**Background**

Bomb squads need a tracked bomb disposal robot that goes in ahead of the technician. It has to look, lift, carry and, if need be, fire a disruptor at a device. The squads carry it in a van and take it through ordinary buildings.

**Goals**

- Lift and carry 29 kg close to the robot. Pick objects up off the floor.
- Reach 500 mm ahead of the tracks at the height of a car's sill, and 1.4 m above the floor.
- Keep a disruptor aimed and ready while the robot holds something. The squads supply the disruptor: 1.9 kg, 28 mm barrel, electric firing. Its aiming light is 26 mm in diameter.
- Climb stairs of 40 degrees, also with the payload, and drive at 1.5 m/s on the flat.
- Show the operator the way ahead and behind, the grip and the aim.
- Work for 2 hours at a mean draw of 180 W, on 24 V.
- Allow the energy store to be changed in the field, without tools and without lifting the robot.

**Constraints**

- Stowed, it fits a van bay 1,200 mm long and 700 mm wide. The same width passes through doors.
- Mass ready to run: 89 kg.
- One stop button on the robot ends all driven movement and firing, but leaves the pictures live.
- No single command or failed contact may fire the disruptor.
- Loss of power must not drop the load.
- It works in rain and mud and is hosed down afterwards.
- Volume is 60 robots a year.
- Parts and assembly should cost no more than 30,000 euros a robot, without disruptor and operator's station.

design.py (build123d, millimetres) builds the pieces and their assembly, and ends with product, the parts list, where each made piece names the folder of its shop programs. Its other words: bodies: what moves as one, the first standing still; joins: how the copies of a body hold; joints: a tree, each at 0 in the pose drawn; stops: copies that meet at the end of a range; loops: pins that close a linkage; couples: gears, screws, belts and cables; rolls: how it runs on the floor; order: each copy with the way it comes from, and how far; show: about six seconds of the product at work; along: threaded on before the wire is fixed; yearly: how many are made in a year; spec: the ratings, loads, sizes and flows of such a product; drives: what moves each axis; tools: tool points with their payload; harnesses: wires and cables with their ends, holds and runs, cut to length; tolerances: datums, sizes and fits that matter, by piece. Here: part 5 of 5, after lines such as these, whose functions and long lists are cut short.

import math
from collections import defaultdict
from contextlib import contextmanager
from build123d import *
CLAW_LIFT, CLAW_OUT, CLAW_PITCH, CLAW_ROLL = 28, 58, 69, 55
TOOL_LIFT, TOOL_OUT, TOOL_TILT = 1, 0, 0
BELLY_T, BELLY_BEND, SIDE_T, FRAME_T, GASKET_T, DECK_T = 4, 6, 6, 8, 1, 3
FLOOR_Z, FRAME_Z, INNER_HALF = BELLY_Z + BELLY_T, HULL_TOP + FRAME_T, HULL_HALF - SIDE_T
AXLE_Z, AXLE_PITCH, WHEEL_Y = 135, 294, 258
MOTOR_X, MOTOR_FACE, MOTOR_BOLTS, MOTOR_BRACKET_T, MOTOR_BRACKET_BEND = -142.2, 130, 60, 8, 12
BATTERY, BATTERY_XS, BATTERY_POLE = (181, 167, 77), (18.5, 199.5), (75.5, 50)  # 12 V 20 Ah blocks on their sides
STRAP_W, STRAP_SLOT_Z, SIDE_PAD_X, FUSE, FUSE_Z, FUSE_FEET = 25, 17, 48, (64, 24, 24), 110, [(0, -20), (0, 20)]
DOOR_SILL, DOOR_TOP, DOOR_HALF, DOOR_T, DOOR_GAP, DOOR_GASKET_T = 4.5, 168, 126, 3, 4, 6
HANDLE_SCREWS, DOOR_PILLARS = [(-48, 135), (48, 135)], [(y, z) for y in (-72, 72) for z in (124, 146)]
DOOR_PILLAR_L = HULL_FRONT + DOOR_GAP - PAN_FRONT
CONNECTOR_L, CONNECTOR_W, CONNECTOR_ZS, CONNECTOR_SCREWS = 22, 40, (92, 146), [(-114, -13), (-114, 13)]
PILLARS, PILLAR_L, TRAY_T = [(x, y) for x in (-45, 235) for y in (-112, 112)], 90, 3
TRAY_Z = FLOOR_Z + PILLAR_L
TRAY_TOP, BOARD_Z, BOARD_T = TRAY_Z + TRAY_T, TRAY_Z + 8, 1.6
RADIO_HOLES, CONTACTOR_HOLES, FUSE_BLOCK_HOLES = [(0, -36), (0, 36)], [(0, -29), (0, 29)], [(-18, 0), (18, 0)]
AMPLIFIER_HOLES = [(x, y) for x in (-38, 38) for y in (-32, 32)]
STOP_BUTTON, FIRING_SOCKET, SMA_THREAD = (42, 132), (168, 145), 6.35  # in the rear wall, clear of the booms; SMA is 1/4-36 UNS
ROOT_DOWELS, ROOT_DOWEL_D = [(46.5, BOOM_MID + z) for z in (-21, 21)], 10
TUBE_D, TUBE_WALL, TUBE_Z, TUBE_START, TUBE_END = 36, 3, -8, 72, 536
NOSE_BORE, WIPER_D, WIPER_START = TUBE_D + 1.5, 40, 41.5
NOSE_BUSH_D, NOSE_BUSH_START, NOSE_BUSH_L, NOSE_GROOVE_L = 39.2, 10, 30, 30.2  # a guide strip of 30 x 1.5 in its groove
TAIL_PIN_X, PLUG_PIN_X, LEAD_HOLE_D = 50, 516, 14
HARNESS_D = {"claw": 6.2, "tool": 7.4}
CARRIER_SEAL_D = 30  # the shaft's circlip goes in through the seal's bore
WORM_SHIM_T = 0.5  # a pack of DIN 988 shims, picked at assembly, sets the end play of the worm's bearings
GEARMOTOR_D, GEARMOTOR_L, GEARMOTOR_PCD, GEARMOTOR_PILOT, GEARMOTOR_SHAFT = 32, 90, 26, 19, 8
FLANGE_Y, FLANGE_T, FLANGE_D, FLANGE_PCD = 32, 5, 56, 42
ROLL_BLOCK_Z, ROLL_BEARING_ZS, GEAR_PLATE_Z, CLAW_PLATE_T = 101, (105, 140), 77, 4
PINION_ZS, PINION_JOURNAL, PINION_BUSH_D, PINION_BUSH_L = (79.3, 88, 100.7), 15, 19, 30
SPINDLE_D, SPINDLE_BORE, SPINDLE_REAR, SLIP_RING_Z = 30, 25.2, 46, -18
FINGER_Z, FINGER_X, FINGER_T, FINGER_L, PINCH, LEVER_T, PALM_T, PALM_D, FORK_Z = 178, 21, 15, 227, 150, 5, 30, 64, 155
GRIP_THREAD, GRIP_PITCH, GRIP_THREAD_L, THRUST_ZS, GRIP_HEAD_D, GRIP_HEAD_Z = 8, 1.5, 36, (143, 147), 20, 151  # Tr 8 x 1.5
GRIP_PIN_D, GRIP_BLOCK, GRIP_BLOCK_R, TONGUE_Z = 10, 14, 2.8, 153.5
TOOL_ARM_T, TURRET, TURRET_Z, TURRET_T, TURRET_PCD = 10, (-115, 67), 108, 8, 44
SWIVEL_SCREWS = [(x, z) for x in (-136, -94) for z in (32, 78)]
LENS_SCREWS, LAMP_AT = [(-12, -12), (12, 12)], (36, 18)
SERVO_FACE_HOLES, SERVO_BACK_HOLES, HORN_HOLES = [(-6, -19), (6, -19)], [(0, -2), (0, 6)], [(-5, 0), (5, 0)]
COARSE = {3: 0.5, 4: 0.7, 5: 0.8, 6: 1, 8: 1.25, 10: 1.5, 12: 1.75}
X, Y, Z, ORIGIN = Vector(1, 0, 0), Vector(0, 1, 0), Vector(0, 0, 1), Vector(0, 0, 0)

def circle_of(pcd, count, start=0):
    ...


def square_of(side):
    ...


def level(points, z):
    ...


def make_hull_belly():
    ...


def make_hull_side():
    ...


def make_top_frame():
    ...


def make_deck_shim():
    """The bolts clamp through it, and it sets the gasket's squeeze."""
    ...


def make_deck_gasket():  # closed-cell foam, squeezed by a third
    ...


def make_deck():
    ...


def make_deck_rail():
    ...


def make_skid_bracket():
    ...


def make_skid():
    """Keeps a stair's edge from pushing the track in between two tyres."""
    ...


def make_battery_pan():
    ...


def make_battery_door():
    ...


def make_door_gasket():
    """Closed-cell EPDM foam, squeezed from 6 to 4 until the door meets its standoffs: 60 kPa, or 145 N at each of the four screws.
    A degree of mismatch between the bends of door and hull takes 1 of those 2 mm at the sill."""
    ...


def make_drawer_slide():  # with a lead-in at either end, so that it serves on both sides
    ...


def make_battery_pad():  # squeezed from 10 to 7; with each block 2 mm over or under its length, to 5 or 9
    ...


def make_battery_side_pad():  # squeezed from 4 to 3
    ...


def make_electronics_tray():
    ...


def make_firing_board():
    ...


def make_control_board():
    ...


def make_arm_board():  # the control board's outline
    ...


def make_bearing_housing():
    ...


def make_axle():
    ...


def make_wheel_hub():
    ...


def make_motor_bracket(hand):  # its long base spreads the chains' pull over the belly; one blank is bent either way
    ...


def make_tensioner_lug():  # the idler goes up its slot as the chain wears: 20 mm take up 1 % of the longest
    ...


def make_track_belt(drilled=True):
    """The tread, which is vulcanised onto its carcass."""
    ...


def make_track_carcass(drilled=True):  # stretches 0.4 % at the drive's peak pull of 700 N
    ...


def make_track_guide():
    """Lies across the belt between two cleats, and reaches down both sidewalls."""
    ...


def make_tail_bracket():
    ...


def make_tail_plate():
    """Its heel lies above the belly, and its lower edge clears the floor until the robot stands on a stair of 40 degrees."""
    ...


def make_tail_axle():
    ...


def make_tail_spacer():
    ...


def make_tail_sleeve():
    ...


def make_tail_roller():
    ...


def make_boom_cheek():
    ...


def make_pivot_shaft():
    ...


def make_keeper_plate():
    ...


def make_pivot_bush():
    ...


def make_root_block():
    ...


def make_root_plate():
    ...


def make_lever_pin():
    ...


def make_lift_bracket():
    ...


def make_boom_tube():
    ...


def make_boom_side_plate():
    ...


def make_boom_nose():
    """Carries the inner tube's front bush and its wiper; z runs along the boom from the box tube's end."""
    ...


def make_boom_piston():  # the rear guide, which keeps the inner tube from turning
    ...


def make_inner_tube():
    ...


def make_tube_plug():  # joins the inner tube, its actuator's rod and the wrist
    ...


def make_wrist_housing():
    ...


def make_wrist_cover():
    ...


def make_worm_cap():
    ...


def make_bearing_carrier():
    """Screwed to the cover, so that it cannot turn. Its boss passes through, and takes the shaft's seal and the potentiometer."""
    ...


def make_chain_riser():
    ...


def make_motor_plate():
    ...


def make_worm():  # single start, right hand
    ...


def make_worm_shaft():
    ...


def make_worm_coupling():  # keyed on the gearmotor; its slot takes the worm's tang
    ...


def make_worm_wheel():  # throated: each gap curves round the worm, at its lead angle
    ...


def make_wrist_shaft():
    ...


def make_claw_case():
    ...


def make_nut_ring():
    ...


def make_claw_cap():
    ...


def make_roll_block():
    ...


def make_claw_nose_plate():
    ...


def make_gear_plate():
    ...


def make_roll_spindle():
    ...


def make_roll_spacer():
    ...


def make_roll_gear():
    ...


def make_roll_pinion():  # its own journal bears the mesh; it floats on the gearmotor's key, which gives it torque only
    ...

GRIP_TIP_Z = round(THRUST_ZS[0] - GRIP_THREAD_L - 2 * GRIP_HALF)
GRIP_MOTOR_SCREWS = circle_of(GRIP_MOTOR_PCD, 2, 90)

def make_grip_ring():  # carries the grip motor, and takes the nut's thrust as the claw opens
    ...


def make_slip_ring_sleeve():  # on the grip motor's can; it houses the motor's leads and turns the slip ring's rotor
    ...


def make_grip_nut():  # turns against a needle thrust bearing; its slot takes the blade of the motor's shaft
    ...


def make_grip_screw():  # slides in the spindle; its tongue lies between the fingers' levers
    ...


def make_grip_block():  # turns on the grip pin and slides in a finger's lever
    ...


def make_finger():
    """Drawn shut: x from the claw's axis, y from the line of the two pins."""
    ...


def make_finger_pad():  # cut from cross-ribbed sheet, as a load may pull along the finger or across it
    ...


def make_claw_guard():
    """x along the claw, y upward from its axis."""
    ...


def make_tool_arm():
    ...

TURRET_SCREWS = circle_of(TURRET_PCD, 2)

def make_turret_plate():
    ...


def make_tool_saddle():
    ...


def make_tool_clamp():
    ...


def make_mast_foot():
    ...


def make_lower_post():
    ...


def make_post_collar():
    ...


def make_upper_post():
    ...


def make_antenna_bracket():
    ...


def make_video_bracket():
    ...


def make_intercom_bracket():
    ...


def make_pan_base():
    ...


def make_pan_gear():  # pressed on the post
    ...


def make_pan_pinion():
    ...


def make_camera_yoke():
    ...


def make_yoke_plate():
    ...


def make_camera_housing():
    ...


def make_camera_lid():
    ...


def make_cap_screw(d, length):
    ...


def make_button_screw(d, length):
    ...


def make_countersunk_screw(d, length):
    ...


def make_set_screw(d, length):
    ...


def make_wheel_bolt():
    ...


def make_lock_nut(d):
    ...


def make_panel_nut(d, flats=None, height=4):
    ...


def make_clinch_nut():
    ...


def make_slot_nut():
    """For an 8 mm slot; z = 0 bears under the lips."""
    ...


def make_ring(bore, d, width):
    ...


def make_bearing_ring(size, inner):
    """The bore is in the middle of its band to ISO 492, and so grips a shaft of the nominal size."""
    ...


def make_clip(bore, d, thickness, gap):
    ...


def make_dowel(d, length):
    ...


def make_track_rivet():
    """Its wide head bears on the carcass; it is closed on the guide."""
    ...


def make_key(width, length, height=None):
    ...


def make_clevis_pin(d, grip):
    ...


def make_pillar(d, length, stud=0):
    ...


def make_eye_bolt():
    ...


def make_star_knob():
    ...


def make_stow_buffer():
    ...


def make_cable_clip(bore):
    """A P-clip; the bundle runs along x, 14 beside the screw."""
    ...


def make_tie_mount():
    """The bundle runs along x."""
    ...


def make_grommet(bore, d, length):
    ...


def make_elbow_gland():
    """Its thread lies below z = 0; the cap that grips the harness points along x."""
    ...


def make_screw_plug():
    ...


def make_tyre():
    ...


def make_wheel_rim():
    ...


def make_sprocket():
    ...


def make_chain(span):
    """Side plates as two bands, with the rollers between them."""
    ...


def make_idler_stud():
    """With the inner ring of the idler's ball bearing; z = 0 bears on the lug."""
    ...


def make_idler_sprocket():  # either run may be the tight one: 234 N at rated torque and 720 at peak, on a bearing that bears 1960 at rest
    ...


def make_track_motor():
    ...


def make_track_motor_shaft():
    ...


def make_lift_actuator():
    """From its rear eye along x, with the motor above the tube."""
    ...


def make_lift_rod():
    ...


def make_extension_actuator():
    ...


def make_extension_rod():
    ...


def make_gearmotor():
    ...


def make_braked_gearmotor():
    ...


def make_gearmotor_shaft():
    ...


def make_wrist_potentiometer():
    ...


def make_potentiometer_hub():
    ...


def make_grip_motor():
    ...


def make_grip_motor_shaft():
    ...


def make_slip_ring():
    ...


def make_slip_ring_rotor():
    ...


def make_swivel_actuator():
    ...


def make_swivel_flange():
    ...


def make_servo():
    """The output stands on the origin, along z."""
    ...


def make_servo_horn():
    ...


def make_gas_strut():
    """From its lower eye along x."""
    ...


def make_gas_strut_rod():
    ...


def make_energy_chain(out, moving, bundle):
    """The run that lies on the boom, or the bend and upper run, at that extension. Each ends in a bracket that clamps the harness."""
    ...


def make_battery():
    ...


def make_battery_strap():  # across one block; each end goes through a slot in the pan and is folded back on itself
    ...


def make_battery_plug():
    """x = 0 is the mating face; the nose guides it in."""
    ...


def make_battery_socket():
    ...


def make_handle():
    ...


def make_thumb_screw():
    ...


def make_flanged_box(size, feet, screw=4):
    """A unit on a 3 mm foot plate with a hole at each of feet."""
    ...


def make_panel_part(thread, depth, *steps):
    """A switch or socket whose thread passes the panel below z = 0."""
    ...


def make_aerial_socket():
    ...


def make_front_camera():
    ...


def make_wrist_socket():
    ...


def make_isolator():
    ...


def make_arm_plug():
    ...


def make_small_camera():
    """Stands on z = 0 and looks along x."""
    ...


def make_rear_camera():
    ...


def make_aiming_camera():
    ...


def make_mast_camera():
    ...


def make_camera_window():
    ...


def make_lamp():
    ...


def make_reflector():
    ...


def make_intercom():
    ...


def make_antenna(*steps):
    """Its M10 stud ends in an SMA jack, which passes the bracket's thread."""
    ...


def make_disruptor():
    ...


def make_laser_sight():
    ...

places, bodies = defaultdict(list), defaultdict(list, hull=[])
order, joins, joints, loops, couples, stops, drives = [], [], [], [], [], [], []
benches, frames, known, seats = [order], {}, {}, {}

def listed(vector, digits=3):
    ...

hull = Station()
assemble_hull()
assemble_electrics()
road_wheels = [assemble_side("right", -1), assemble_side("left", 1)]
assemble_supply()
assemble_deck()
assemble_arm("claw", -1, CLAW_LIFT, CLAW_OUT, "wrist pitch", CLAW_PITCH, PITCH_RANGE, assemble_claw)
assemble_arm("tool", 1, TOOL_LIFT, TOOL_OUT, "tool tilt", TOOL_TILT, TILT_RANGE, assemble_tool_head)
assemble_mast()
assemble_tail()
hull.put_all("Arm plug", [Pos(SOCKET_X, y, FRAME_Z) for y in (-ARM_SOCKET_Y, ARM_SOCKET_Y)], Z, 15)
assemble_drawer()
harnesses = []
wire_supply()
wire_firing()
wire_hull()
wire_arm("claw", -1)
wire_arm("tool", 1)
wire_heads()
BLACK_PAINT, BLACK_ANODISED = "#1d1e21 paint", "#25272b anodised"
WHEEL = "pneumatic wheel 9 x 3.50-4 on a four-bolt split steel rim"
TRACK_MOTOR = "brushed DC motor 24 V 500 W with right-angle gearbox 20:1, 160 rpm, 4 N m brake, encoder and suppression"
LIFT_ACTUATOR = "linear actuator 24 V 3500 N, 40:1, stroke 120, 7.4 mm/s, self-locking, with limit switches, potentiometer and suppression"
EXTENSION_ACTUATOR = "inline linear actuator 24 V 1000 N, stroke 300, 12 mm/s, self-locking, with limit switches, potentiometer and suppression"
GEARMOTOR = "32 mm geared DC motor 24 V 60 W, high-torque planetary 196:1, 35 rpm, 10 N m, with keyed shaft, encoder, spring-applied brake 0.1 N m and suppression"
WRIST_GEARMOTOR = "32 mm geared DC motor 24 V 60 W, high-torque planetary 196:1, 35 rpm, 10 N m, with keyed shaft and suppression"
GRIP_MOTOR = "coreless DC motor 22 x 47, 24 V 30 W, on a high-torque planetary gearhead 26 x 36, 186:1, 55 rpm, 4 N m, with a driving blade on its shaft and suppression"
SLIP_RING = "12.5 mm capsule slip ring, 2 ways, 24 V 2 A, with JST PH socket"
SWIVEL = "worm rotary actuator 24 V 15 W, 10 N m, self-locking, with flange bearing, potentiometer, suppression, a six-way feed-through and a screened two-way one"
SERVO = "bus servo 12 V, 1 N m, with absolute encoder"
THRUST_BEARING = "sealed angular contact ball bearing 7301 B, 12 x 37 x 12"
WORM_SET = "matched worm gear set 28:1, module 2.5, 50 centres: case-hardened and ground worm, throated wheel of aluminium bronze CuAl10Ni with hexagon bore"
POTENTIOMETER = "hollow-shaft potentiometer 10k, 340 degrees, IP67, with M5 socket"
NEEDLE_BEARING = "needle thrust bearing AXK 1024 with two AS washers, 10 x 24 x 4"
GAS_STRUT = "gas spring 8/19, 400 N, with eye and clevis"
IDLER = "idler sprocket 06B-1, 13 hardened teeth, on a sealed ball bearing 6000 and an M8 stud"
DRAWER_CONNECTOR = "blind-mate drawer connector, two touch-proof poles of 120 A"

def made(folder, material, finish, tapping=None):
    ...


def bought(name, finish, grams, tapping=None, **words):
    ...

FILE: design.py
def threads(male, points, way, d, length, pitch=None):
    return [{"male": male, "d": d, "pitch": pitch or COARSE[d], "from": listed(Vector(p)), "to": listed(Vector(p) + way * length)} for p in points]


def nuts(points, way, d, depth):
    return threads(False, points, way, d, depth)


def stud(d, length, pitch=None):
    return threads(True, [ORIGIN], -Z, d, length, pitch)


if __name__ == "__main__":
    def copies(name, piece):
        return [place * piece for place in places[name]]

    assembly = Compound(children=[
        *copies("Hull belly", make_hull_belly()),  # Hull belly
        *copies("Hull side", make_hull_side()),  # Hull side
        *copies("Top frame", make_top_frame()),  # Top frame
        *copies("Deck gasket", make_deck_gasket()),  # Deck gasket
        *copies("Deck", make_deck()),  # Deck
        *copies("Deck rail", make_deck_rail()),  # Deck rail
        *copies("Skid bracket", make_skid_bracket()),  # Skid bracket
        *copies("Skid", make_skid()),  # Skid
        *copies("Battery pad", make_battery_pad()),  # Battery pad
        *copies("Electronics tray", make_electronics_tray()),  # Electronics tray
        *copies("Control board", make_control_board()),  # Control board
        *copies("Arm board", make_arm_board()),  # Arm board
        *copies("Bearing housing", make_bearing_housing()),  # Bearing housing
        *copies("Axle", make_axle()),  # Axle
        *copies("Wheel hub", make_wheel_hub()),  # Wheel hub
        *copies("Motor bracket", make_motor_bracket(-1)),  # Motor bracket
        *copies("Left motor bracket", make_motor_bracket(1)),  # Left motor bracket
        *copies("Track belt", make_track_belt()),  # Track belt
        *copies("Track guide", make_track_guide()),  # Track guide
        *copies("Tail bracket", make_tail_bracket()),  # Tail bracket
        *copies("Tail plate", make_tail_plate()),  # Tail plate
        *copies("Tail axle", make_tail_axle()),  # Tail axle
        *copies("Tail spacer", make_tail_spacer()),  # Tail spacer
        *copies("Tail sleeve", make_tail_sleeve()),  # Tail sleeve
        *copies("Tail roller", make_tail_roller()),  # Tail roller
        *copies("Boom cheek", make_boom_cheek()),  # Boom cheek
        *copies("Pivot shaft", make_pivot_shaft()),  # Pivot shaft
        *copies("Keeper plate", make_keeper_plate()),  # Keeper plate
        *copies("Pivot bush", make_pivot_bush()),  # Pivot bush
        *copies("Root block", make_root_block()),  # Root block
        *copies("Root plate", make_root_plate()),  # Root plate
        *copies("Lever pin", make_lever_pin()),  # Lever pin
        *copies("Lift bracket", make_lift_bracket()),  # Lift bracket
        *copies("Boom tube", make_boom_tube()),  # Boom tube
        *copies("Boom nose", make_boom_nose()),  # Boom nose
        *copies("Boom piston", make_boom_piston()),  # Boom piston
        *copies("Inner tube", make_inner_tube()),  # Inner tube
        *copies("Tube plug", make_tube_plug()),  # Tube plug
        *copies("Wrist housing", make_wrist_housing()),  # Wrist housing
        *copies("Wrist cover", make_wrist_cover()),  # Wrist cover
        *copies("Chain riser", make_chain_riser()),  # Chain riser
        *copies("Worm cap", make_worm_cap()),  # Worm cap
        *copies("Bearing carrier", make_bearing_carrier()),  # Bearing carrier
        *copies("Motor plate", make_motor_plate()),  # Motor plate
        *copies("Wrist shaft", make_wrist_shaft()),  # Wrist shaft
        *copies("Claw case", make_claw_case()),  # Claw case
        *copies("Nut ring", make_nut_ring()),  # Nut ring
        *copies("Claw cap", make_claw_cap()),  # Claw cap
        *copies("Roll block", make_roll_block()),  # Roll block
        *copies("Claw nose plate", make_claw_nose_plate()),  # Claw nose plate
        *copies("Gear plate", make_gear_plate()),  # Gear plate
        *copies("Roll spindle", make_roll_spindle()),  # Roll spindle
        *copies("Roll spacer", make_roll_spacer()),  # Roll spacer
        *copies("Roll gear", make_roll_gear()),  # Roll gear
        *copies("Roll pinion", make_roll_pinion()),  # Roll pinion
        *copies("Grip nut", make_grip_nut()),  # Grip nut
        *copies("Finger", make_finger()),  # Finger
        *copies("Claw guard", make_claw_guard()),  # Claw guard
        *copies("Tool arm", make_tool_arm()),  # Tool arm
        *copies("Turret plate", make_turret_plate()),  # Turret plate
        *copies("Tool saddle", make_tool_saddle()),  # Tool saddle
        *copies("Tool clamp", make_tool_clamp()),  # Tool clamp
        *copies("Mast foot", make_mast_foot()),  # Mast foot
        *copies("Lower post", make_lower_post()),  # Lower post
        *copies("Post collar", make_post_collar()),  # Post collar
        *copies("Upper post", make_upper_post()),  # Upper post
        *copies("Antenna bracket", make_antenna_bracket()),  # Antenna bracket
        *copies("Video bracket", make_video_bracket()),  # Video bracket
        *copies("Intercom bracket", make_intercom_bracket()),  # Intercom bracket
        *copies("Pan base", make_pan_base()),  # Pan base
        *copies("Pan gear", make_pan_gear()),  # Pan gear
        *copies("Pan pinion", make_pan_pinion()),  # Pan pinion
        *copies("Camera yoke", make_camera_yoke()),  # Camera yoke
        *copies("Camera housing", make_camera_housing()),  # Camera housing
        *copies("Camera lid", make_camera_lid()),  # Camera lid
        *copies("Deck shim", make_deck_shim()),  # Deck shim
        *copies("Worm coupling", make_worm_coupling()),  # Worm coupling
        *copies("Boom side plate", make_boom_side_plate()),  # Boom side plate
        *copies("Worm shaft", make_worm_shaft()),  # Worm shaft
        *copies("Grip screw", make_grip_screw()),  # Grip screw
        *copies("Grip ring", make_grip_ring()),  # Grip ring
        *copies("Grip block", make_grip_block()),  # Grip block
        *copies("Finger pad", make_finger_pad()),  # Finger pad
        *copies("Battery pan", make_battery_pan()),  # Battery pan
        *copies("Battery door", make_battery_door()),  # Battery door
        *copies("Door gasket", make_door_gasket()),  # Door gasket
        *copies("Drawer slide", make_drawer_slide()),  # Drawer slide
        *copies("Tensioner lug", make_tensioner_lug()),  # Tensioner lug
        *copies("Firing board", make_firing_board()),  # Firing board
        *copies("Yoke plate", make_yoke_plate()),  # Yoke plate
        *copies("Slip ring sleeve", make_slip_ring_sleeve()),  # Slip ring sleeve
        *copies("Battery side pad", make_battery_side_pad()),  # Battery side pad
        *copies("Aerial socket", make_aerial_socket()),  # Aerial socket
        *copies("Aiming camera", make_aiming_camera()),  # Aiming camera
        *copies("Arm plug", make_arm_plug()),  # Arm plug
        *copies("Arm socket", make_panel_part(22, 18, (27, 3), (23, 11))),  # Arm socket
        *copies("Arming switch", make_panel_part(16, 22, (20, 4))),  # Arming switch
        *copies("Battery", make_battery()),  # Battery
        *copies("Battery plug", make_battery_plug()),  # Battery plug
        *copies("Battery socket", make_battery_socket()),  # Battery socket
        *copies("Battery strap", make_battery_strap()),  # Battery strap
        *copies("Bearing 686 inner", make_bearing_ring("686", True)),  # Bearing 686 inner
        *copies("Bearing 686 outer", make_bearing_ring("686", False)),  # Bearing 686 outer
        *copies("Bearing 6204 inner", make_bearing_ring("6204", True)),  # Bearing 6204 inner
        *copies("Bearing 6204 outer", make_bearing_ring("6204", False)),  # Bearing 6204 outer
        *copies("Bearing 6804 inner", make_bearing_ring("6804", True)),  # Bearing 6804 inner
        *copies("Bearing 6804 outer", make_bearing_ring("6804", False)),  # Bearing 6804 outer
        *copies("Bearing 6806 inner", make_bearing_ring("6806", True)),  # Bearing 6806 inner
        *copies("Bearing 6806 outer", make_bearing_ring("6806", False)),  # Bearing 6806 outer
        *copies("Bearing 6904 inner", make_bearing_ring("6904", True)),  # Bearing 6904 inner
        *copies("Bearing 6904 outer", make_bearing_ring("6904", False)),  # Bearing 6904 outer
        *copies("Bearing 6905 inner", make_bearing_ring("6905", True)),  # Bearing 6905 inner
        *copies("Bearing 6905 outer", make_bearing_ring("6905", False)),  # Bearing 6905 outer
        *copies("Bearing 7301 inner", make_bearing_ring("7301", True)),  # Bearing 7301 inner
        *copies("Bearing 7301 outer", make_bearing_ring("7301", False)),  # Bearing 7301 outer
        *copies("Board standoff", make_ring(3, 4.2, BOARD_Z - TRAY_Z)),  # Board standoff
        *copies("Button screw M3x5", make_button_screw(3, 5)),  # Button screw M3x5
        *copies("Button screw M3x6", make_button_screw(3, 6)),  # Button screw M3x6
        *copies("Button screw M3x8", make_button_screw(3, 8)),  # Button screw M3x8
        *copies("Button screw M3x10", make_button_screw(3, 10)),  # Button screw M3x10
        *copies("Button screw M3x12", make_button_screw(3, 12)),  # Button screw M3x12
        *copies("Button screw M3x20", make_button_screw(3, 20)),  # Button screw M3x20
        *copies("Button screw M4x10", make_button_screw(4, 10)),  # Button screw M4x10
        *copies("Button screw M4x12", make_button_screw(4, 12)),  # Button screw M4x12
        *copies("Button screw M4x16", make_button_screw(4, 16)),  # Button screw M4x16
        *copies("Button screw M5x6", make_button_screw(5, 6)),  # Button screw M5x6
        *copies("Button screw M5x10", make_button_screw(5, 10)),  # Button screw M5x10
        *copies("Button screw M5x12", make_button_screw(5, 12)),  # Button screw M5x12
        *copies("Button screw M5x20", make_button_screw(5, 20)),  # Button screw M5x20
        *copies("Button screw M6x12", make_button_screw(6, 12)),  # Button screw M6x12
        *copies("Button screw M6x20", make_button_screw(6, 20)),  # Button screw M6x20
        *copies("Button screw M6x30", make_button_screw(6, 30)),  # Button screw M6x30
        *copies("Button screw M8x22", make_button_screw(8, 22)),  # Button screw M8x22
        *copies("Button screw M8x40", make_button_screw(8, 40)),  # Button screw M8x40
        *copies("Cable clip", make_cable_clip(HARNESS_D["claw"])),  # Cable clip
        *copies("Camera window", make_camera_window()),  # Camera window
        *copies("Cap screw M3x12", make_cap_screw(3, 12)),  # Cap screw M3x12
        *copies("Cap screw M3x16", make_cap_screw(3, 16)),  # Cap screw M3x16
        *copies("Cap screw M3x25", make_cap_screw(3, 25)),  # Cap screw M3x25
        *copies("Cap screw M4x60", make_cap_screw(4, 60)),  # Cap screw M4x60
        *copies("Cap screw M5x30", make_cap_screw(5, 30)),  # Cap screw M5x30
        *copies("Cap screw M5x50", make_cap_screw(5, 50)),  # Cap screw M5x50
        *copies("Cap screw M6x16", make_cap_screw(6, 16)),  # Cap screw M6x16
        *copies("Cap screw M6x40", make_cap_screw(6, 40)),  # Cap screw M6x40
        *copies("Cap screw M8x16", make_cap_screw(8, 16)),  # Cap screw M8x16
        *copies("Circlip 20", make_clip(19, 23, 1.2, 3)),  # Circlip 20
        *copies("Circlip 30", make_clip(28.6, 35, 1.5, 3)),  # Circlip 30
        *copies("Circlip 47", make_clip(41, 49.5, 1.75, 8)),  # Circlip 47
        *copies("Claw camera", make_small_camera()),  # Claw camera
        *copies("Claw energy chain lower", make_energy_chain(CLAW_OUT, False, HARNESS_D["claw"])),  # Claw energy chain lower
        *copies("Claw energy chain upper", make_energy_chain(CLAW_OUT, True, HARNESS_D["claw"])),  # Claw energy chain upper
        *copies("Clevis pin 8x26", make_clevis_pin(8, 26)),  # Clevis pin 8x26
        *copies("Clevis pin 8x30", make_clevis_pin(8, 30)),  # Clevis pin 8x30
        *copies("Clevis pin 10x36", make_clevis_pin(10, 36)),  # Clevis pin 10x36
        *copies("Clinch nut", make_clinch_nut()),  # Clinch nut
        *copies("Clinch stud", make_dowel(5, 12)),  # Clinch stud

        *copies("Contactor", make_flanged_box((40, 46, 36), CONTACTOR_HOLES, 3)),  # Contactor
        *copies("Control antenna", make_antenna((32, 20), (27, 193))),  # Control antenna
        *copies("Countersunk screw M4x12", make_countersunk_screw(4, 12)),  # Countersunk screw M4x12
        *copies("Countersunk screw M5x14", make_countersunk_screw(5, 14)),  # Countersunk screw M5x14
        *copies("Countersunk screw M5x16", make_countersunk_screw(5, 16)),  # Countersunk screw M5x16
        *copies("Countersunk screw M6x20", make_countersunk_screw(6, 20)),  # Countersunk screw M6x20
        *copies("Countersunk screw M8x18", make_countersunk_screw(8, 18)),  # Countersunk screw M8x18
        *copies("Disruptor", make_disruptor()),  # Disruptor
        *copies("Door pillar", make_pillar(5, DOOR_PILLAR_L)),  # Door pillar
        *copies("Door standoff", make_ring(6, 8.7, BELLY_T + DOOR_GAP)),  # Door standoff
        *copies("Dowel 6x24", make_dowel(6, 24)),  # Dowel 6x24
        *copies("Dowel 6x40", make_dowel(6, 40)),  # Dowel 6x40
        *copies("Dowel 10x60", make_dowel(ROOT_DOWEL_D, 60)),  # Dowel 10x60
        *copies("Dowel 12x40", make_dowel(12, 40)),  # Dowel 12x40
        *copies("Drive amplifier", make_flanged_box((90, 50, 26), AMPLIFIER_HOLES)),  # Drive amplifier
        *copies("E-clip 6", make_clip(6, 12, 0.7, 5)),  # E-clip 6
        *copies("E-clip 8", make_clip(8, 16, 1, 6.5)),  # E-clip 8
        *copies("E-clip 9", make_clip(9, 18.5, 1.1, 7.5)),  # E-clip 9
        *copies("Elbow gland", make_elbow_gland()),  # Elbow gland
        *copies("Extension actuator", make_extension_actuator()),  # Extension actuator
        *copies("Extension rod", make_extension_rod()),  # Extension rod
        *copies("Eye bolt", make_eye_bolt()),  # Eye bolt
        *copies("Firing socket", make_panel_part(14, 18, (18, 4))),  # Firing socket
        *copies("Front camera", make_front_camera()),  # Front camera
        *copies("Front chain", make_chain(AXLE_PITCH)),  # Front chain
        *copies("Fuse block", make_flanged_box((24, 30, 30), FUSE_BLOCK_HOLES, 3)),  # Fuse block
        *copies("Gas strut", make_gas_strut()),  # Gas strut
        *copies("Gas strut rod", make_gas_strut_rod()),  # Gas strut rod
        *copies("Gear pillar", make_pillar(4, 20, 6)),  # Gear pillar
        *copies("Gearmotor", make_braked_gearmotor()),  # Gearmotor
        *copies("Gearmotor shaft", make_gearmotor_shaft()),  # Gearmotor shaft
        *copies("Grip motor", make_grip_motor()),  # Grip motor
        *copies("Grip motor shaft", make_grip_motor_shaft()),  # Grip motor shaft
        *copies("Grip pin", make_dowel(GRIP_PIN_D, 14)),  # Grip pin
        *copies("Grommet", make_grommet(5, 8, 4)),  # Grommet
        *copies("Grooved pin 4x8", make_dowel(4, 8)),  # Grooved pin 4x8
        *copies("Grooved pin 6x18", make_dowel(6, 18)),  # Grooved pin 6x18
        *copies("Grooved pin 6x35", make_dowel(6, 35)),  # Grooved pin 6x35
        *copies("Grooved pin 8x60", make_dowel(8, 60)),  # Grooved pin 8x60
        *copies("Handle", make_handle()),  # Handle
        *copies("Hub washer", make_ring(8.4, 23, 4)),  # Hub washer
        *copies("Idler sprocket", make_idler_sprocket()),  # Idler sprocket
        *copies("Idler stud", make_idler_stud()),  # Idler stud
        *copies("Intercom", make_intercom()),  # Intercom
        *copies("Isolator", make_isolator()),  # Isolator
        *copies("Key 4x25", make_key(4, 25)),  # Key 4x25
        *copies("Key 5x25", make_key(5, 25)),  # Key 5x25
        *copies("Key 6x20", make_key(6, 20, 4)),  # Key 6x20
        *copies("Key 6x36", make_key(6, 36)),  # Key 6x36
        *copies("Lamp", make_lamp()),  # Lamp
        *copies("Laser sight", make_laser_sight()),  # Laser sight
        *copies("Lift actuator", make_lift_actuator()),  # Lift actuator
        *copies("Lift rod", make_lift_rod()),  # Lift rod
        *copies("Lift socket", make_panel_part(16, 18, (20, 3), (14, 10))),  # Lift socket
        *copies("Lock nut M4", make_lock_nut(4)),  # Lock nut M4
        *copies("Lock nut M5", make_lock_nut(5)),  # Lock nut M5
        *copies("Lock nut M8", make_lock_nut(8)),  # Lock nut M8
        *copies("Main fuse", make_flanged_box(FUSE, FUSE_FEET, 5)),  # Main fuse
        *copies("Mast camera", make_mast_camera()),  # Mast camera
        *copies("Mast socket", make_panel_part(16, 18, (20, 3), (14, 10))),  # Mast socket
        *copies("Middle chain", make_chain(-MOTOR_X)),  # Middle chain
        *copies("Nose bush", make_clip(TUBE_D + 0.2, NOSE_BUSH_D, NOSE_BUSH_L, 2)),  # Nose bush
        *copies("Panel nut M8", make_panel_nut(8)),  # Panel nut M8
        *copies("Panel nut M14", make_panel_nut(14)),  # Panel nut M14
        *copies("Panel nut M16", make_panel_nut(16)),  # Panel nut M16
        *copies("Panel nut M22", make_panel_nut(22)),  # Panel nut M22
        *copies("Panel nut SMA", make_panel_nut(SMA_THREAD, 8, 2)),  # Panel nut SMA
        *copies("Pinion bush", make_ring(PINION_JOURNAL, PINION_BUSH_D + 0.04, PINION_BUSH_L)),  # Pinion bush
        *copies("Potentiometer hub", make_potentiometer_hub()),  # Potentiometer hub
        *copies("Radio", make_flanged_box((90, 60, 22), RADIO_HOLES, 3)),  # Radio
        *copies("Rear camera", make_rear_camera()),  # Rear camera
        *copies("Rear chain", make_chain(AXLE_PITCH + MOTOR_X)),  # Rear chain
        *copies("Reflector", make_reflector()),  # Reflector
        *copies("Roller washer", make_ring(6.4, 17, 3)),  # Roller washer
        *copies("Screw plug", make_screw_plug()),  # Screw plug
        *copies("Servo", make_servo()),  # Servo
        *copies("Servo horn", make_servo_horn()),  # Servo horn
        *copies("Set screw M4x5", make_set_screw(4, 5)),  # Set screw M4x5
        *copies("Set screw M4x8", make_set_screw(4, 8)),  # Set screw M4x8
        *copies("Set screw M6x8", make_set_screw(6, 8)),  # Set screw M6x8
        *copies("Shaft grommet", make_grommet(5.6, 10, 8)),  # Shaft grommet
        *copies("Shaft seal", make_ring(20, 47, 7)),  # Shaft seal
        *copies("Shaft seal 16", make_ring(16, 22, 3)),  # Shaft seal 16
        *copies("Shaft seal 20", make_ring(20, CARRIER_SEAL_D, 4)),  # Shaft seal 20
        *copies("Shaft seal 28", make_ring(28, 35, 4)),  # Shaft seal 28
        *copies("Shaft seal 32", make_ring(32, 38, 4)),  # Shaft seal 32
        *copies("Slip ring", make_slip_ring()),  # Slip ring
        *copies("Slip ring pillar", make_pillar(3, GEAR_PLATE_Z - SLIP_RING_Z, 4)),  # Slip ring pillar
        *copies("Slip ring rotor", make_slip_ring_rotor()),  # Slip ring rotor
        *copies("Slot nut", make_slot_nut()),  # Slot nut
        *copies("Split grommet", make_grommet(3.4, LEAD_HOLE_D, 6)),  # Split grommet
        *copies("Sprocket", make_sprocket()),  # Sprocket
        *copies("Star knob", make_star_knob()),  # Star knob
        *copies("Stop button", make_panel_part(22, 36, (30, 8), (18, 18), (36, 30))),  # Stop button
        *copies("Stow buffer", make_stow_buffer()),  # Stow buffer
        *copies("Swivel actuator", make_swivel_actuator()),  # Swivel actuator
        *copies("Swivel flange", make_swivel_flange()),  # Swivel flange
        *copies("Thrust needles", make_ring(10, 23.9, 3)),  # Thrust needles
        *copies("Thrust race", make_ring(10, 23.9, 1)),  # Thrust race
        *copies("Thumb screw", make_thumb_screw()),  # Thumb screw
        *copies("Tie mount", make_tie_mount()),  # Tie mount
        *copies("Tool energy chain lower", make_energy_chain(TOOL_OUT, False, HARNESS_D["tool"])),  # Tool energy chain lower
        *copies("Tool energy chain upper", make_energy_chain(TOOL_OUT, True, HARNESS_D["tool"])),  # Tool energy chain upper
        *copies("Track carcass", make_track_carcass()),  # Track carcass
        *copies("Track motor", make_track_motor()),  # Track motor
        *copies("Track motor shaft", make_track_motor_shaft()),  # Track motor shaft
        *copies("Track rivet", make_track_rivet()),  # Track rivet
        *copies("Tray pillar", make_pillar(5, PILLAR_L)),  # Tray pillar
        *copies("Tyre", make_tyre()),  # Tyre
        *copies("Vent", make_panel_part(8, 15, (12, 6))),  # Vent
        *copies("Video antenna", make_antenna((34, 60))),  # Video antenna
        *copies("Washer M12", make_ring(13, 24, 2.5)),  # Washer M12
        *copies("Wheel bolt", make_wheel_bolt()),  # Wheel bolt
        *copies("Wheel rim", make_wheel_rim()),  # Wheel rim
        *copies("Wide cable clip", make_cable_clip(HARNESS_D["tool"])),  # Wide cable clip
        *copies("Wiper", make_ring(TUBE_D, WIPER_D, 4)),  # Wiper
        *copies("Worm", make_worm()),  # Worm
        *copies("Worm shim", make_ring(27, 36.8, WORM_SHIM_T)),  # Worm shim
        *copies("Worm wheel", make_worm_wheel()),  # Worm wheel
        *copies("Wrist gearmotor", make_gearmotor()),  # Wrist gearmotor
        *copies("Wrist gearmotor shaft", make_gearmotor_shaft()),  # Wrist gearmotor shaft
        *copies("Wrist potentiometer", make_wrist_potentiometer()),  # Wrist potentiometer
        *copies("Wrist socket", make_wrist_socket()),  # Wrist socket
    ])

product = {
    "name": "Tracked bomb disposal robot",
    "yearly": 60,
    "pieces": {
        "Hull belly": made("hull_belly", "aluminium 5052-H32", BLACK_PAINT),
        "Hull side": made("hull_side", "aluminium 5052-H32", BLACK_PAINT),
        "Top frame": made("top_frame", "aluminium 5052-H32", BLACK_PAINT),
        "Deck gasket": made("deck_gasket", "foam", "black foam"),
        "Deck": made("deck", "aluminium 5052-H32", BLACK_PAINT),
        "Deck rail": made("deck_rail", "aluminium 6063-T6", "aluminium"),
        "Skid bracket": made("skid_bracket", "aluminium 5052-H32", BLACK_ANODISED),
        "Skid": made("skid", "acetal (POM)", "#34363a plastic"),
        "Battery pad": made("battery_pad", "foam", "black foam"),
        "Electronics tray": made("electronics_tray", "aluminium 5052-H32", "aluminium"),
        "Control board": made("control_board", "FR4", "green plastic"),
        "Arm board": made("arm_board", "FR4", "green plastic"),
        "Bearing housing": made("bearing_housing", "aluminium 6061-T6", BLACK_ANODISED),
        "Axle": made("axle", "alloy steel 42CrMo4", "blackened steel"),
        "Wheel hub": made("wheel_hub", "aluminium 7075-T6", BLACK_ANODISED),
        "Motor bracket": made("motor_bracket", "aluminium 5052-H32", "aluminium"),
        "Left motor bracket": made("left_motor_bracket", "aluminium 5052-H32", "aluminium"),
        "Track belt": made("track_belt", "rubber NR", "black rubber"),
        "Track guide": made("track_guide", "structural steel S355", "blackened steel"),
        "Tail bracket": made("tail_bracket", "aluminium 6061-T6", BLACK_ANODISED),
        "Tail plate": made("tail_plate", "aluminium 6061-T6", BLACK_ANODISED),
        "Tail axle": made("tail_axle", "stainless steel 303", "stainless steel"),
        "Tail spacer": made("tail_spacer", "aluminium 6061-T6", BLACK_ANODISED),
        "Tail sleeve": made("tail_sleeve", "aluminium 6061-T6", BLACK_ANODISED),
        "Tail roller": made("tail_roller", "acetal (POM)", "#b9bcbc plastic"),
        "Boom cheek": made("boom_cheek", "aluminium 6061-T6", BLACK_ANODISED),
        "Pivot shaft": made("pivot_shaft", "stainless steel 303", "stainless steel"),
        "Keeper plate": made("keeper_plate", "aluminium 6061-T6", BLACK_ANODISED),
        "Pivot bush": made("pivot_bush", "phosphor bronze", "bronze"),
        "Root block": made("root_block", "aluminium 6061-T6", BLACK_ANODISED),
        "Root plate": made("root_plate", "aluminium 6061-T6", BLACK_ANODISED),
        "Lever pin": made("lever_pin", "alloy steel 42CrMo4", "zinc steel"),
        "Lift bracket": made("lift_bracket", "aluminium 6061-T6", BLACK_ANODISED),
        "Boom tube": made("boom_tube", "aluminium 6061-T6", BLACK_ANODISED),
        "Boom nose": made("boom_nose", "aluminium 6061-T6", BLACK_ANODISED),
        "Boom piston": made("boom_piston", "acetal (POM)", "black plastic"),
        "Inner tube": made("inner_tube", "aluminium 6061-T6", BLACK_ANODISED),
        "Tube plug": made("tube_plug", "aluminium 7075-T6", BLACK_ANODISED),
        "Wrist housing": made("wrist_housing", "aluminium 6061-T6", BLACK_ANODISED),
        "Wrist cover": made("wrist_cover", "aluminium 6061-T6", BLACK_ANODISED),
        "Chain riser": made("chain_riser", "aluminium 6061-T6", BLACK_ANODISED),
        "Worm cap": made("worm_cap", "aluminium 6061-T6", BLACK_ANODISED),
        "Bearing carrier": made("bearing_carrier", "aluminium 6061-T6", BLACK_ANODISED),
        "Motor plate": made("motor_plate", "aluminium 6061-T6", "aluminium"),
        "Wrist shaft": made("wrist_shaft", "alloy steel 42CrMo4", "zinc steel"),
        "Claw case": made("claw_case", "aluminium 6061-T6", BLACK_ANODISED),
        "Nut ring": made("nut_ring", "aluminium 6061-T6", "aluminium"),
        "Claw cap": made("claw_cap", "aluminium 6061-T6", BLACK_ANODISED),
        "Roll block": made("roll_block", "aluminium 6061-T6", "aluminium"),
        "Claw nose plate": made("claw_nose_plate", "aluminium 6061-T6", BLACK_ANODISED),
        "Gear plate": made("gear_plate", "aluminium 6061-T6", "aluminium"),
        "Roll spindle": made("roll_spindle", "aluminium 7075-T6", BLACK_ANODISED),
        "Roll spacer": made("roll_spacer", "aluminium 6061-T6", "aluminium"),
        "Roll gear": made("roll_gear", "steel C45", "steel"),
        "Roll pinion": made("roll_pinion", "steel C45", "steel"),
        "Grip nut": made("grip_nut", "phosphor bronze", "bronze", threads(False, [THRUST_ZS[0] * Z], -Z, GRIP_THREAD, GRIP_THREAD_L, GRIP_PITCH)),
        "Finger": made("finger", "aluminium 7075-T6", BLACK_ANODISED),
        "Claw guard": made("claw_guard", "aluminium 6061-T6", BLACK_ANODISED),
        "Tool arm": made("tool_arm", "aluminium 6061-T6", BLACK_ANODISED),
        "Turret plate": made("turret_plate", "aluminium 6061-T6", BLACK_ANODISED),
        "Tool saddle": made("tool_saddle", "aluminium 6061-T6", BLACK_ANODISED),
        "Tool clamp": made("tool_clamp", "aluminium 6061-T6", BLACK_ANODISED),
        "Mast foot": made("mast_foot", "aluminium 6061-T6", BLACK_ANODISED),
        "Lower post": made("lower_post", "aluminium 6061-T6", BLACK_ANODISED),
        "Post collar": made("post_collar", "aluminium 6061-T6", BLACK_ANODISED),
        "Upper post": made("upper_post", "aluminium 6061-T6", BLACK_ANODISED),
        "Antenna bracket": made("antenna_bracket", "aluminium 6061-T6", BLACK_ANODISED),
        "Video bracket": made("video_bracket", "aluminium 6061-T6", BLACK_ANODISED),
        "Intercom bracket": made("intercom_bracket", "aluminium 6061-T6", BLACK_ANODISED),
        "Pan base": made("pan_base", "aluminium 6061-T6", BLACK_ANODISED),
        "Pan gear": made("pan_gear", "brass C360", "brass"),
        "Pan pinion": made("pan_pinion", "brass C360", "brass"),
        "Camera yoke": made("camera_yoke", "aluminium 6061-T6", BLACK_ANODISED),
        "Camera housing": made("camera_housing", "aluminium 6061-T6", BLACK_ANODISED),
        "Camera lid": made("camera_lid", "aluminium 6061-T6", BLACK_ANODISED),
        "Deck shim": made("deck_shim", "aluminium 5052-H32", BLACK_ANODISED),
        "Worm coupling": made("worm_coupling", "alloy steel 42CrMo4", "steel"),
        "Boom side plate": made("boom_side_plate", "aluminium 5052-H32", BLACK_ANODISED),
        "Worm shaft": made("worm_shaft", "alloy steel 42CrMo4", "steel"),
        "Grip screw": made("grip_screw", "alloy steel 42CrMo4", "blackened steel", threads(True, [GRIP_TIP_Z * Z], Z, GRIP_THREAD, THRUST_ZS[1] - GRIP_TIP_Z, GRIP_PITCH)),
        "Grip ring": made("grip_ring", "stainless steel 303", "stainless steel"),
        "Grip block": made("grip_block", "phosphor bronze", "bronze"),
        "Finger pad": made("finger_pad", "rubber NR", "black rubber"),
        "Battery pan": made("battery_pan", "aluminium 5052-H32", "aluminium"),
        "Battery door": made("battery_door", "aluminium 5052-H32", BLACK_PAINT),
        "Door gasket": made("door_gasket", "foam", "black foam"),
        "Drawer slide": made("drawer_slide", "acetal (POM)", "black plastic"),
        "Tensioner lug": made("tensioner_lug", "aluminium 5052-H32", BLACK_PAINT),
        "Firing board": made("firing_board", "FR4", "green plastic"),
        "Yoke plate": made("yoke_plate", "aluminium 5052-H32", BLACK_ANODISED),
        "Slip ring sleeve": made("slip_ring_sleeve", "aluminium 6061-T6", "aluminium"),
        "Battery side pad": made("battery_side_pad", "foam", "black foam"),
        "Aerial socket": bought("SMA bulkhead adapter, long, with O-ring, IP67", "brass", 7, stud(SMA_THREAD, 20, 0.706)),
        "Aiming camera": bought("housed camera 12 V 4 W with autofocus and a two-wire zoom input for 6 to 24 V, IP67", "black paint", 420),
        "Arm plug": bought("M23 elbow plug, 26 pins, IP67", "chrome", 55, threads(False, [3 * Z], Z, 23, 8, 1)),
        "Arm socket": bought("M23 panel socket, 26 pins, IP67", "chrome", 30, stud(22, 14, 1.5) + threads(True, [11 * Z], -Z, 23, 8, 1)),
        "Arming switch": bought("key switch 16 mm, 24 V 4 A, key free only when off, IP67", "black paint", 25, stud(16, 14, 1.5)),
        "Battery": bought("lithium iron phosphate battery 12.8 V 20 Ah, high-rate, with protection for 100 A and for two in series", "dark grey plastic", 2900, nuts([(x, BATTERY[1] / 2 + 2, BATTERY_POLE[1]) for x in (-BATTERY_POLE[0], BATTERY_POLE[0])], -Y, 5, 12)),
        "Battery plug": bought(f"{DRAWER_CONNECTOR}, plug", "red plastic", 75),
        "Battery socket": bought(f"{DRAWER_CONNECTOR}, floating socket", "red plastic", 85, nuts(level(CONNECTOR_SCREWS, FLOOR_Z), Z, 5, 11)),
        "Battery strap": bought("hook-and-loop cinch strap 25 x 600", "black fabric", 12, material="fabric", flexible=True),
        "Bearing 686 inner": {"bought": "BEARING 686"},
        "Bearing 686 outer": {"bought": "BEARING 686"},
        "Bearing 6204 inner": {"bought": "BEARING 6204"},
        "Bearing 6204 outer": {"bought": "BEARING 6204"},
        "Bearing 6804 inner": {"bought": "BEARING 6804"},
        "Bearing 6804 outer": {"bought": "BEARING 6804"},
        "Bearing 6806 inner": {"bought": "BEARING 6806"},
        "Bearing 6806 outer": {"bought": "BEARING 6806"},
        "Bearing 6904 inner": bought("sealed ball bearing 6904-2RS, 20 x 37 x 9", "steel", 13),
        "Bearing 6904 outer": bought("sealed ball bearing 6904-2RS, 20 x 37 x 9", "steel", 24),
        "Bearing 6905 inner": bought("sealed ball bearing 6905-2RS, 25 x 42 x 9", "steel", 15),
        "Bearing 6905 outer": bought("sealed ball bearing 6905-2RS, 25 x 42 x 9", "steel", 27),
        "Bearing 7301 inner": bought(THRUST_BEARING, "steel", 20),
        "Bearing 7301 outer": bought(THRUST_BEARING, "steel", 40),
        "Board standoff": {"bought": "STANDOFF M3x8"},
        "Button screw M3x5": {"bought": "ISO7380 M3x5"},
        "Button screw M3x6": {"bought": "ISO7380 M3x6"},
        "Button screw M3x8": {"bought": "ISO7380 M3x8"},
        "Button screw M3x10": {"bought": "ISO7380 M3x10"},
        "Button screw M3x12": {"bought": "ISO7380 M3x12"},
        "Button screw M3x20": {"bought": "ISO7380 M3x20"},
        "Button screw M4x10": {"bought": "ISO7380 M4x10", "finish": "zinc steel"},
        "Button screw M4x12": {"bought": "ISO7380 M4x12", "finish": "zinc steel"},
        "Button screw M4x16": {"bought": "ISO7380 M4x16", "finish": "zinc steel"},
        "Button screw M5x6": {"bought": "ISO7380 M5x6", "finish": "zinc steel"},
        "Button screw M5x10": {"bought": "ISO7380 M5x10", "finish": "zinc steel"},
        "Button screw M5x12": {"bought": "ISO7380 M5x12", "finish": "zinc steel"},
        "Button screw M5x20": {"bought": "ISO7380 M5x20", "finish": "zinc steel"},
        "Button screw M6x12": {"bought": "ISO7380 M6x12", "finish": "zinc steel"},
        "Button screw M6x20": {"bought": "ISO7380 M6x20", "finish": "zinc steel"},
        "Button screw M6x30": {"bought": "ISO7380 M6x30", "finish": "zinc steel"},
        "Button screw M8x22": {"bought": "ISO7380 M8x22", "finish": "zinc steel"},
        "Button screw M8x40": {"bought": "ISO7380 M8x40", "finish": "zinc steel"},
        "Cable clip": bought("nylon P-clip for 6 mm cable", "black plastic", 1),
        "Camera window": bought("coated glass window 27 x 2", "clear", 3, material="glass"),
        "Cap screw M3x12": {"bought": "ISO4762 M3x12"},
        "Cap screw M3x16": {"bought": "ISO4762 M3x16"},
        "Cap screw M3x25": {"bought": "ISO4762 M3x25"},
        "Cap screw M4x60": {"bought": "ISO4762 M4x60"},
        "Cap screw M5x30": {"bought": "ISO4762 M5x30"},
        "Cap screw M5x50": {"bought": "ISO4762 M5x50"},
        "Cap screw M6x16": {"bought": "ISO4762 M6x16"},
        "Cap screw M6x40": {"bought": "ISO4762 M6x40"},
        "Cap screw M8x16": {"bought": "ISO4762 M8x16", "finish": "zinc steel"},
        "Circlip 20": bought("spring clip for shafts, DIN 471 20x1.2", "blackened steel", 1.2, flexible=True, material="spring steel"),
        "Circlip 30": bought("spring clip for shafts, DIN 471 30x1.5", "blackened steel", 3.3, flexible=True, material="spring steel"),
        "Circlip 47": bought("circlip DIN 472 47x1.75", "blackened steel", 7, flexible=True, material="spring steel"),
        "Claw camera": bought("colour camera 12 V 2 W with LED ring, IP67", "#3c3f44 paint", 70),
        "Claw energy chain lower": bought("energy chain 12 x 17, R32, 35 links, with end brackets", "#303237 plastic", 40),
        "Claw energy chain upper": bought("energy chain 12 x 17, R32, 35 links, with end brackets", "#303237 plastic", 70),
        "Clevis pin 8x26": bought("grooved clevis pin 8 x 30, stainless", "stainless steel", 13),
        "Clevis pin 8x30": bought("grooved clevis pin 8 x 34, stainless", "stainless steel", 15),
        "Clevis pin 10x36": bought("grooved clevis pin 10 x 40, stainless", "stainless steel", 27),
        "Clinch nut": {"bought": "CLINCH M6"},
        "Clinch stud": {"bought": "STUD M5x12"},
        "Contactor": bought("DC contactor 100 A, coil 24 V 3 W", "black plastic", 140),
        "Control antenna": bought("stud-mount omni antenna 900 MHz, with an SMA jack in its stud", "black plastic", 110, stud(10, 14)),
        "Countersunk screw M4x12": {"bought": "ISO10642 M4x12"},
        "Countersunk screw M5x14": {"bought": "ISO10642 M5x14"},
        "Countersunk screw M5x16": {"bought": "ISO10642 M5x16"},
        "Countersunk screw M6x20": {"bought": "ISO10642 M6x20"},
        "Countersunk screw M8x18": {"bought": "ISO10642 M8x18"},
        "Disruptor": bought("recoilless EOD water-jet disruptor with electric breech", "#4a4e55 paint", 1900),
        "Door pillar": bought("hexagon spacer M5 x 75, female-female, aluminium", "aluminium", 17, nuts([ORIGIN], Z, 5, 12) + nuts([DOOR_PILLAR_L * Z], -Z, 5, 12)),
        "Door standoff": {"bought": "STANDOFF M6x8"},
        "Dowel 6x24": {"bought": "ISO2338 6x24"},
        "Dowel 6x40": {"bought": "ISO2338 6x40"},
        "Dowel 10x60": {"bought": "ISO2338 10x60"},
        "Dowel 12x40": {"bought": "ISO2338 12x40"},
        "Drive amplifier": bought("dual brushed motor driver 24 V, 2 x 60 A, 120 A peak, with encoder inputs", "black paint", 280),
        "E-clip 6": {"bought": "DIN6799 6"},
        "E-clip 8": {"bought": "DIN6799 8"},
        "E-clip 9": {"bought": "DIN6799 9"},
        "Elbow gland": bought("swept elbow cable gland M12x1.5 with lock nut, for 4 to 7 mm, IP68", "black plastic", 9, stud(12, 8, 1.5)),
        "Extension actuator": bought(EXTENSION_ACTUATOR, "aluminium", 620),
        "Extension rod": bought(EXTENSION_ACTUATOR, "stainless steel", 180),
        "Eye bolt": bought("eye bolt DIN 580 M8, stainless", "stainless steel", 55, stud(8, 14)),
        "Firing socket": bought("screened push-pull panel socket, 2 pins, IP68", "chrome", 14, stud(14, 14, 1)),
        "Front camera": bought("stud-mount camera 12 V 2 W with LED ring, IP67", "black paint", 70, stud(16, 14, 1.5)),
        "Front chain": bought("roller chain 06B-1, 82 links", "steel", 305),
        "Fuse block": bought("covered fuse block of two separate ways, with blade fuses 20 A and 7.5 A, 32 V", "black plastic", 30),
        "Gas strut": bought(GAS_STRUT, "black paint", 130),
        "Gas strut rod": bought(GAS_STRUT, "steel", 70),
        "Gear pillar": bought("hexagon spacer M4 x 20, male-female", "zinc steel", 4, stud(4, 6) + nuts([20 * Z], -Z, 4, 12)),
        "Gearmotor": bought(GEARMOTOR, "steel", 375, nuts(level(circle_of(GEARMOTOR_PCD, 4), 0), -Z, 3, 6)),
        "Gearmotor shaft": bought(GEARMOTOR, "steel", 8),
        "Grip motor": bought(GRIP_MOTOR, "steel", 205, nuts(level(GRIP_MOTOR_SCREWS, 0), -Z, 3, 6)),
        "Grip motor shaft": bought(GRIP_MOTOR, "steel", 6),
        "Grip pin": bought("hardened cylindrical roller DIN 5402 10x14", "steel", 8.5),
        "Grommet": bought("push-in sealing grommet for an 8 mm hole and 3 to 5 mm cable, IP67", "black rubber", 0.4, material="rubber EPDM"),
        "Grooved pin 4x8": bought("grooved pin ISO 8740 4x8", "steel", 0.8),
        "Grooved pin 6x18": bought("grooved pin ISO 8740 6x18", "steel", 4),
        "Grooved pin 6x35": bought("grooved pin ISO 8740 6x35, stainless", "stainless steel", 8),
        "Grooved pin 8x60": bought("grooved pin ISO 8740 8x60, stainless", "stainless steel", 23),
        "Handle": bought("bow handle, 96 centres, M5, aluminium", BLACK_ANODISED, 50, nuts([(y, 0, 0) for y, _ in HANDLE_SCREWS], Z, 5, 12)),
        "Hub washer": bought("heavy washer DIN 6340 for M8", "zinc steel", 11),
        "Idler sprocket": bought(IDLER, "blackened steel", 48),
        "Idler stud": bought(IDLER, "zinc steel", 24, stud(8, 18)),
        "Intercom": bought("weatherproof loudspeaker 2 W with microphone", "black plastic", 35, nuts([(-8, 0, 0), (8, 0, 0)], Z, 4, 8)),
        "Isolator": bought("battery isolator switch 100 A, IP67", "black plastic", 70, stud(22, 14, 1.5)),
        "Key 4x25": bought("parallel key DIN 6885 A 4x4x25", "steel", 3),
        "Key 5x25": bought("parallel key DIN 6885 A 5x5x25", "steel", 5),
        "Key 6x20": bought("low parallel key DIN 6885-3 A 6x4x20", "steel", 3.5),
        "Key 6x36": bought("parallel key DIN 6885 A 6x6x36", "steel", 10),
        "Lamp": bought("LED spot lamp 12 V 1 W", "black paint", 20, stud(6, 7)),
        "Laser sight": bought("self-powered aiming light", "black paint", 190),
        "Lift actuator": bought(LIFT_ACTUATOR, "#b4b9bd paint", 950),
        "Lift rod": bought(LIFT_ACTUATOR, "stainless steel", 170),
        "Lift socket": bought("M12 panel socket, 5 pins", "chrome", 16, stud(16, 14, 1.5)),
        "Lock nut M4": {"bought": "ISO10511 M4"},
        "Lock nut M5": {"bought": "ISO7040 M5"},
        "Lock nut M8": {"bought": "ISO7040 M8"},
        "Main fuse": bought("MIDI fuse 100 A, 32 V, in a covered holder with clamps for 16 mm2", "blue plastic", 60),
        "Mast camera": bought("zoom camera module 12 V 2 W with autofocus and RS-485 control", "black plastic", 45, nuts(level(LENS_SCREWS, 0), -Z, 3, 7)),
        "Mast socket": bought("M12 panel socket, 8 pins", "chrome", 16, stud(16, 14, 1.5)),
        "Middle chain": bought("roller chain 06B-1, 50 links", "steel", 185),
        "Nose bush": bought("split guide ring for a 36 rod, self-lubricating acetal strip 30x1.5", "yellow plastic", 7.5, flexible=True, material="acetal (POM)"),
        "Panel nut M8": bought("panel nut M8x1, brass", "chrome", 3, threads(False, [ORIGIN], Z, 8, 4, 1)),
        "Panel nut M14": bought("panel nut M14x1, brass", "chrome", 4, threads(False, [ORIGIN], Z, 14, 4, 1)),
        "Panel nut M16": bought("panel nut M16x1.5, brass", "chrome", 6, threads(False, [ORIGIN], Z, 16, 4, 1.5)),
        "Panel nut M22": bought("panel nut M22x1.5, brass", "chrome", 9, threads(False, [ORIGIN], Z, 22, 4, 1.5)),
        "Panel nut SMA": bought("panel nut 1/4-36 UNS, brass", "brass", 0.5, threads(False, [ORIGIN], Z, SMA_THREAD, 2, 0.706)),
        "Pinion bush": bought("oil-filled sintered bronze bush 15x19x30", "bronze", 22),
        "Potentiometer hub": bought(POTENTIOMETER, "black plastic", 2),
        "Radio": bought("data, audio and video radio module 9 to 36 V, 6 W, with two external antenna sockets", "aluminium", 170),
        "Rear camera": bought("rear view camera 12 V 2 W with LED ring, IP67", "black paint", 80, nuts([(0, -9, 0), (0, 9, 0)], Z, 4, 10)),
        "Rear chain": bought("roller chain 06B-1, 52 links", "steel", 190),
        "Reflector": bought("self-adhesive red reflector 46 x 38", "#e0283c plastic", 4),
        "Roller washer": bought("thick washer DIN 7349 for M6", "stainless steel", 4.5),
        "Screw plug": bought("slotted blanking plug M12x1 with O-ring, nickel-plated brass", "chrome", 8, stud(12, 5, 1)),
        "Servo": bought(SERVO, "black plastic", 21, nuts(level(SERVO_FACE_HOLES, 0), -Z, 3, 7) + nuts(level(SERVO_BACK_HOLES, -23), Z, 3, 7)),
        "Servo horn": bought(SERVO, "aluminium", 3, nuts(level(HORN_HOLES, 5), -Z, 3, 4.6)),
        "Set screw M4x5": {"bought": "ISO4026 M4x5"},
        "Set screw M4x8": {"bought": "ISO4026 M4x8"},
        "Set screw M6x8": {"bought": "ISO4026 M6x8"},
        "Shaft grommet": bought("push-in cable grommet for a 10 mm bore", "black rubber", 1, material="rubber EPDM"),
        "Shaft seal": bought("radial shaft seal 20x47x7 NBR", "black rubber", 14, material="rubber NBR"),
        "Shaft seal 16": bought("radial shaft seal 16x22x3 NBR", "black rubber", 1, material="rubber NBR"),
        "Shaft seal 20": bought("radial shaft seal 20x30x4 NBR", "black rubber", 3, material="rubber NBR"),
        "Shaft seal 28": bought("radial shaft seal 28x35x4 NBR", "black rubber", 3, material="rubber NBR"),
        "Shaft seal 32": bought("radial shaft seal 32x38x4 NBR", "black rubber", 3, material="rubber NBR"),
        "Slip ring": bought(SLIP_RING, "black plastic", 16),
        "Slip ring pillar": bought("hexagon spacer M3 x 95, male-female", "zinc steel", 15, stud(3, 4) + nuts([(GEAR_PLATE_Z - SLIP_RING_Z) * Z], -Z, 3, 12)),
        "Slip ring rotor": bought(SLIP_RING, "black plastic", 6),
        "Slot nut": bought("T-slot nut M8, slot 8", "zinc steel", 13, nuts([ORIGIN], -Z, 8, 6)),
        "Split grommet": bought("split sealing grommet for a 14 mm hole", "black rubber", 1, material="rubber EPDM"),
        "Sprocket": bought("sprocket 06B-1, 20 teeth, finished bore 20 with keyway", "blackened steel", 225, nuts([(0, 21, -11)], -Y, 6, 8.2)),
        "Star knob": bought("star knob with M6 x 24 dog-point stud", "black plastic", 20, threads(True, [3 * Z], Z, 6, 21)),
        "Stop button": bought("emergency stop button 22 mm, IP67, 24 V 3 A", "red plastic", 45, stud(22, 14, 1.5)),
        "Stow buffer": bought("rubber buffer 25 x 60 with M6 stud", "black rubber", 40, stud(6, 8)),
        "Swivel actuator": bought(SWIVEL, "black paint", 620, nuts([(x, FLANGE_Y + TOOL_ARM_T, z) for x, z in SWIVEL_SCREWS], Y, 5, 12)),
        "Swivel flange": bought(SWIVEL, "black paint", 140, nuts(level(TURRET_SCREWS, TURRET_Z), -Z, 6, 14)),
        "Thrust needles": bought(NEEDLE_BEARING, "steel", 6),
        "Thrust race": bought(NEEDLE_BEARING, "steel", 3),
        "Thumb screw": bought("knurled thumb screw DIN 464 M6x16, stainless", "stainless steel", 28, stud(6, 16)),
        "Tie mount": bought("self-adhesive cable tie mount 13 x 13", "white plastic", 1),
        "Tool energy chain lower": bought("energy chain 12 x 17, R32, 38 links, with end brackets", "#303237 plastic", 40),
        "Tool energy chain upper": bought("energy chain 12 x 17, R32, 38 links, with end brackets", "#303237 plastic", 70),
        "Track carcass": bought("endless woven polyester belt, rubberised, 1880 x 86 x 2, 20 N/mm at 1 %", "black fabric", 360, material="fabric"),
        "Track motor": bought(TRACK_MOTOR, "black paint", 4300, nuts(level(square_of(MOTOR_BOLTS), 0), -Z, 6, 14)),
        "Track motor shaft": bought(TRACK_MOTOR, "steel", 210),
        "Track rivet": bought("flat-head belt rivet 5 x 15, head 14, steel", "blackened steel", 4, set=True),
        "Tray pillar": bought("hexagon spacer M5 x 90, female-female, aluminium", "aluminium", 20, nuts([ORIGIN], Z, 5, 12) + nuts([PILLAR_L * Z], -Z, 5, 12)),
        "Tyre": bought(WHEEL, "#2b2c2e rubber", 800, material="rubber NR"),
        "Vent": bought("screw-in membrane vent M8, IP67", "black plastic", 2, stud(8, 14, 1)),
        "Video antenna": bought("stud-mount omni antenna 2.4 GHz, with an SMA jack in its stud", "white plastic", 55, stud(10, 14)),
        "Washer M12": {"bought": "ISO7089 M12"},
        "Wheel bolt": {"bought": "ISO4017 M8x16", "finish": "zinc steel"},
        "Wheel rim": bought(WHEEL, "black paint", 520, material="steel DC01"),
        "Wide cable clip": bought("nylon P-clip for 7.5 mm cable", "black plastic", 1),
        "Wiper": bought("rod wiper 36x40x4 NBR", "black rubber", 2, material="rubber NBR"),
        "Worm": bought(WORM_SET, "steel", 175, material="case-hardening steel 16MnCr5"),
        "Worm shim": bought("shim rings DIN 988 27x37, as a pack of 0.3 to 0.9", "steel", 2),
        "Worm wheel": bought(WORM_SET, "bronze", 500, material="aluminium bronze"),
        "Wrist gearmotor": bought(WRIST_GEARMOTOR, "steel", 330, nuts(level(circle_of(GEARMOTOR_PCD, 4), 0), -Z, 3, 6)),
        "Wrist gearmotor shaft": bought(WRIST_GEARMOTOR, "steel", 8),
        "Wrist potentiometer": bought(POTENTIOMETER, "black plastic", 18),
        "Wrist socket": bought("M8 panel socket, 3 pins, 4 A, with M8x1 thread", "chrome", 6, stud(8, 10, 1)),
    },
    "bodies": dict(bodies), "joins": joins, "joints": joints, "loops": loops, "couples": couples, "stops": stops, "drives": drives,
    "order": order, "harnesses": harnesses,
    "tolerances": {"together": [["Root plate", "Boom tube"], ["Root plate", "Root block"], ["Boom tube", "Root block"]]},  # the root dowels' holes
    "rolls": {"along": [1, 0, 0], "wheels": road_wheels},
    "tools": [{"on": "Finger-1", "at": frames["spindle"].point(0, 0, FINGER_Z + PINCH), "payload_kg": 29}],
    "spec": {"grams": 89000, "size": [None, 612, None], "volts": 24, "watts": 180, "run_hours": 2, "use": "vehicle, outdoor"},  # watts: the mean of a mission
    "show": [
        {"move": {"roll": 200, "claw extension": 240, "claw lift": -14, "wrist pitch": -130, "claw roll": -55, "grip": 11, "camera pan": -15, "camera tilt": 15}, "seconds": 2.5},
        {"move": {"grip": 1}, "seconds": 1},
        {"move": {"claw lift": 15, "claw extension": 120, "wrist pitch": -175, "tool lift": 30, "tool extension": 150, "tool tilt": -30, "camera pan": 15, "camera tilt": -10}, "seconds": 1.5},
        {"move": {"tool swivel": 180}, "seconds": 1},
    ],
}
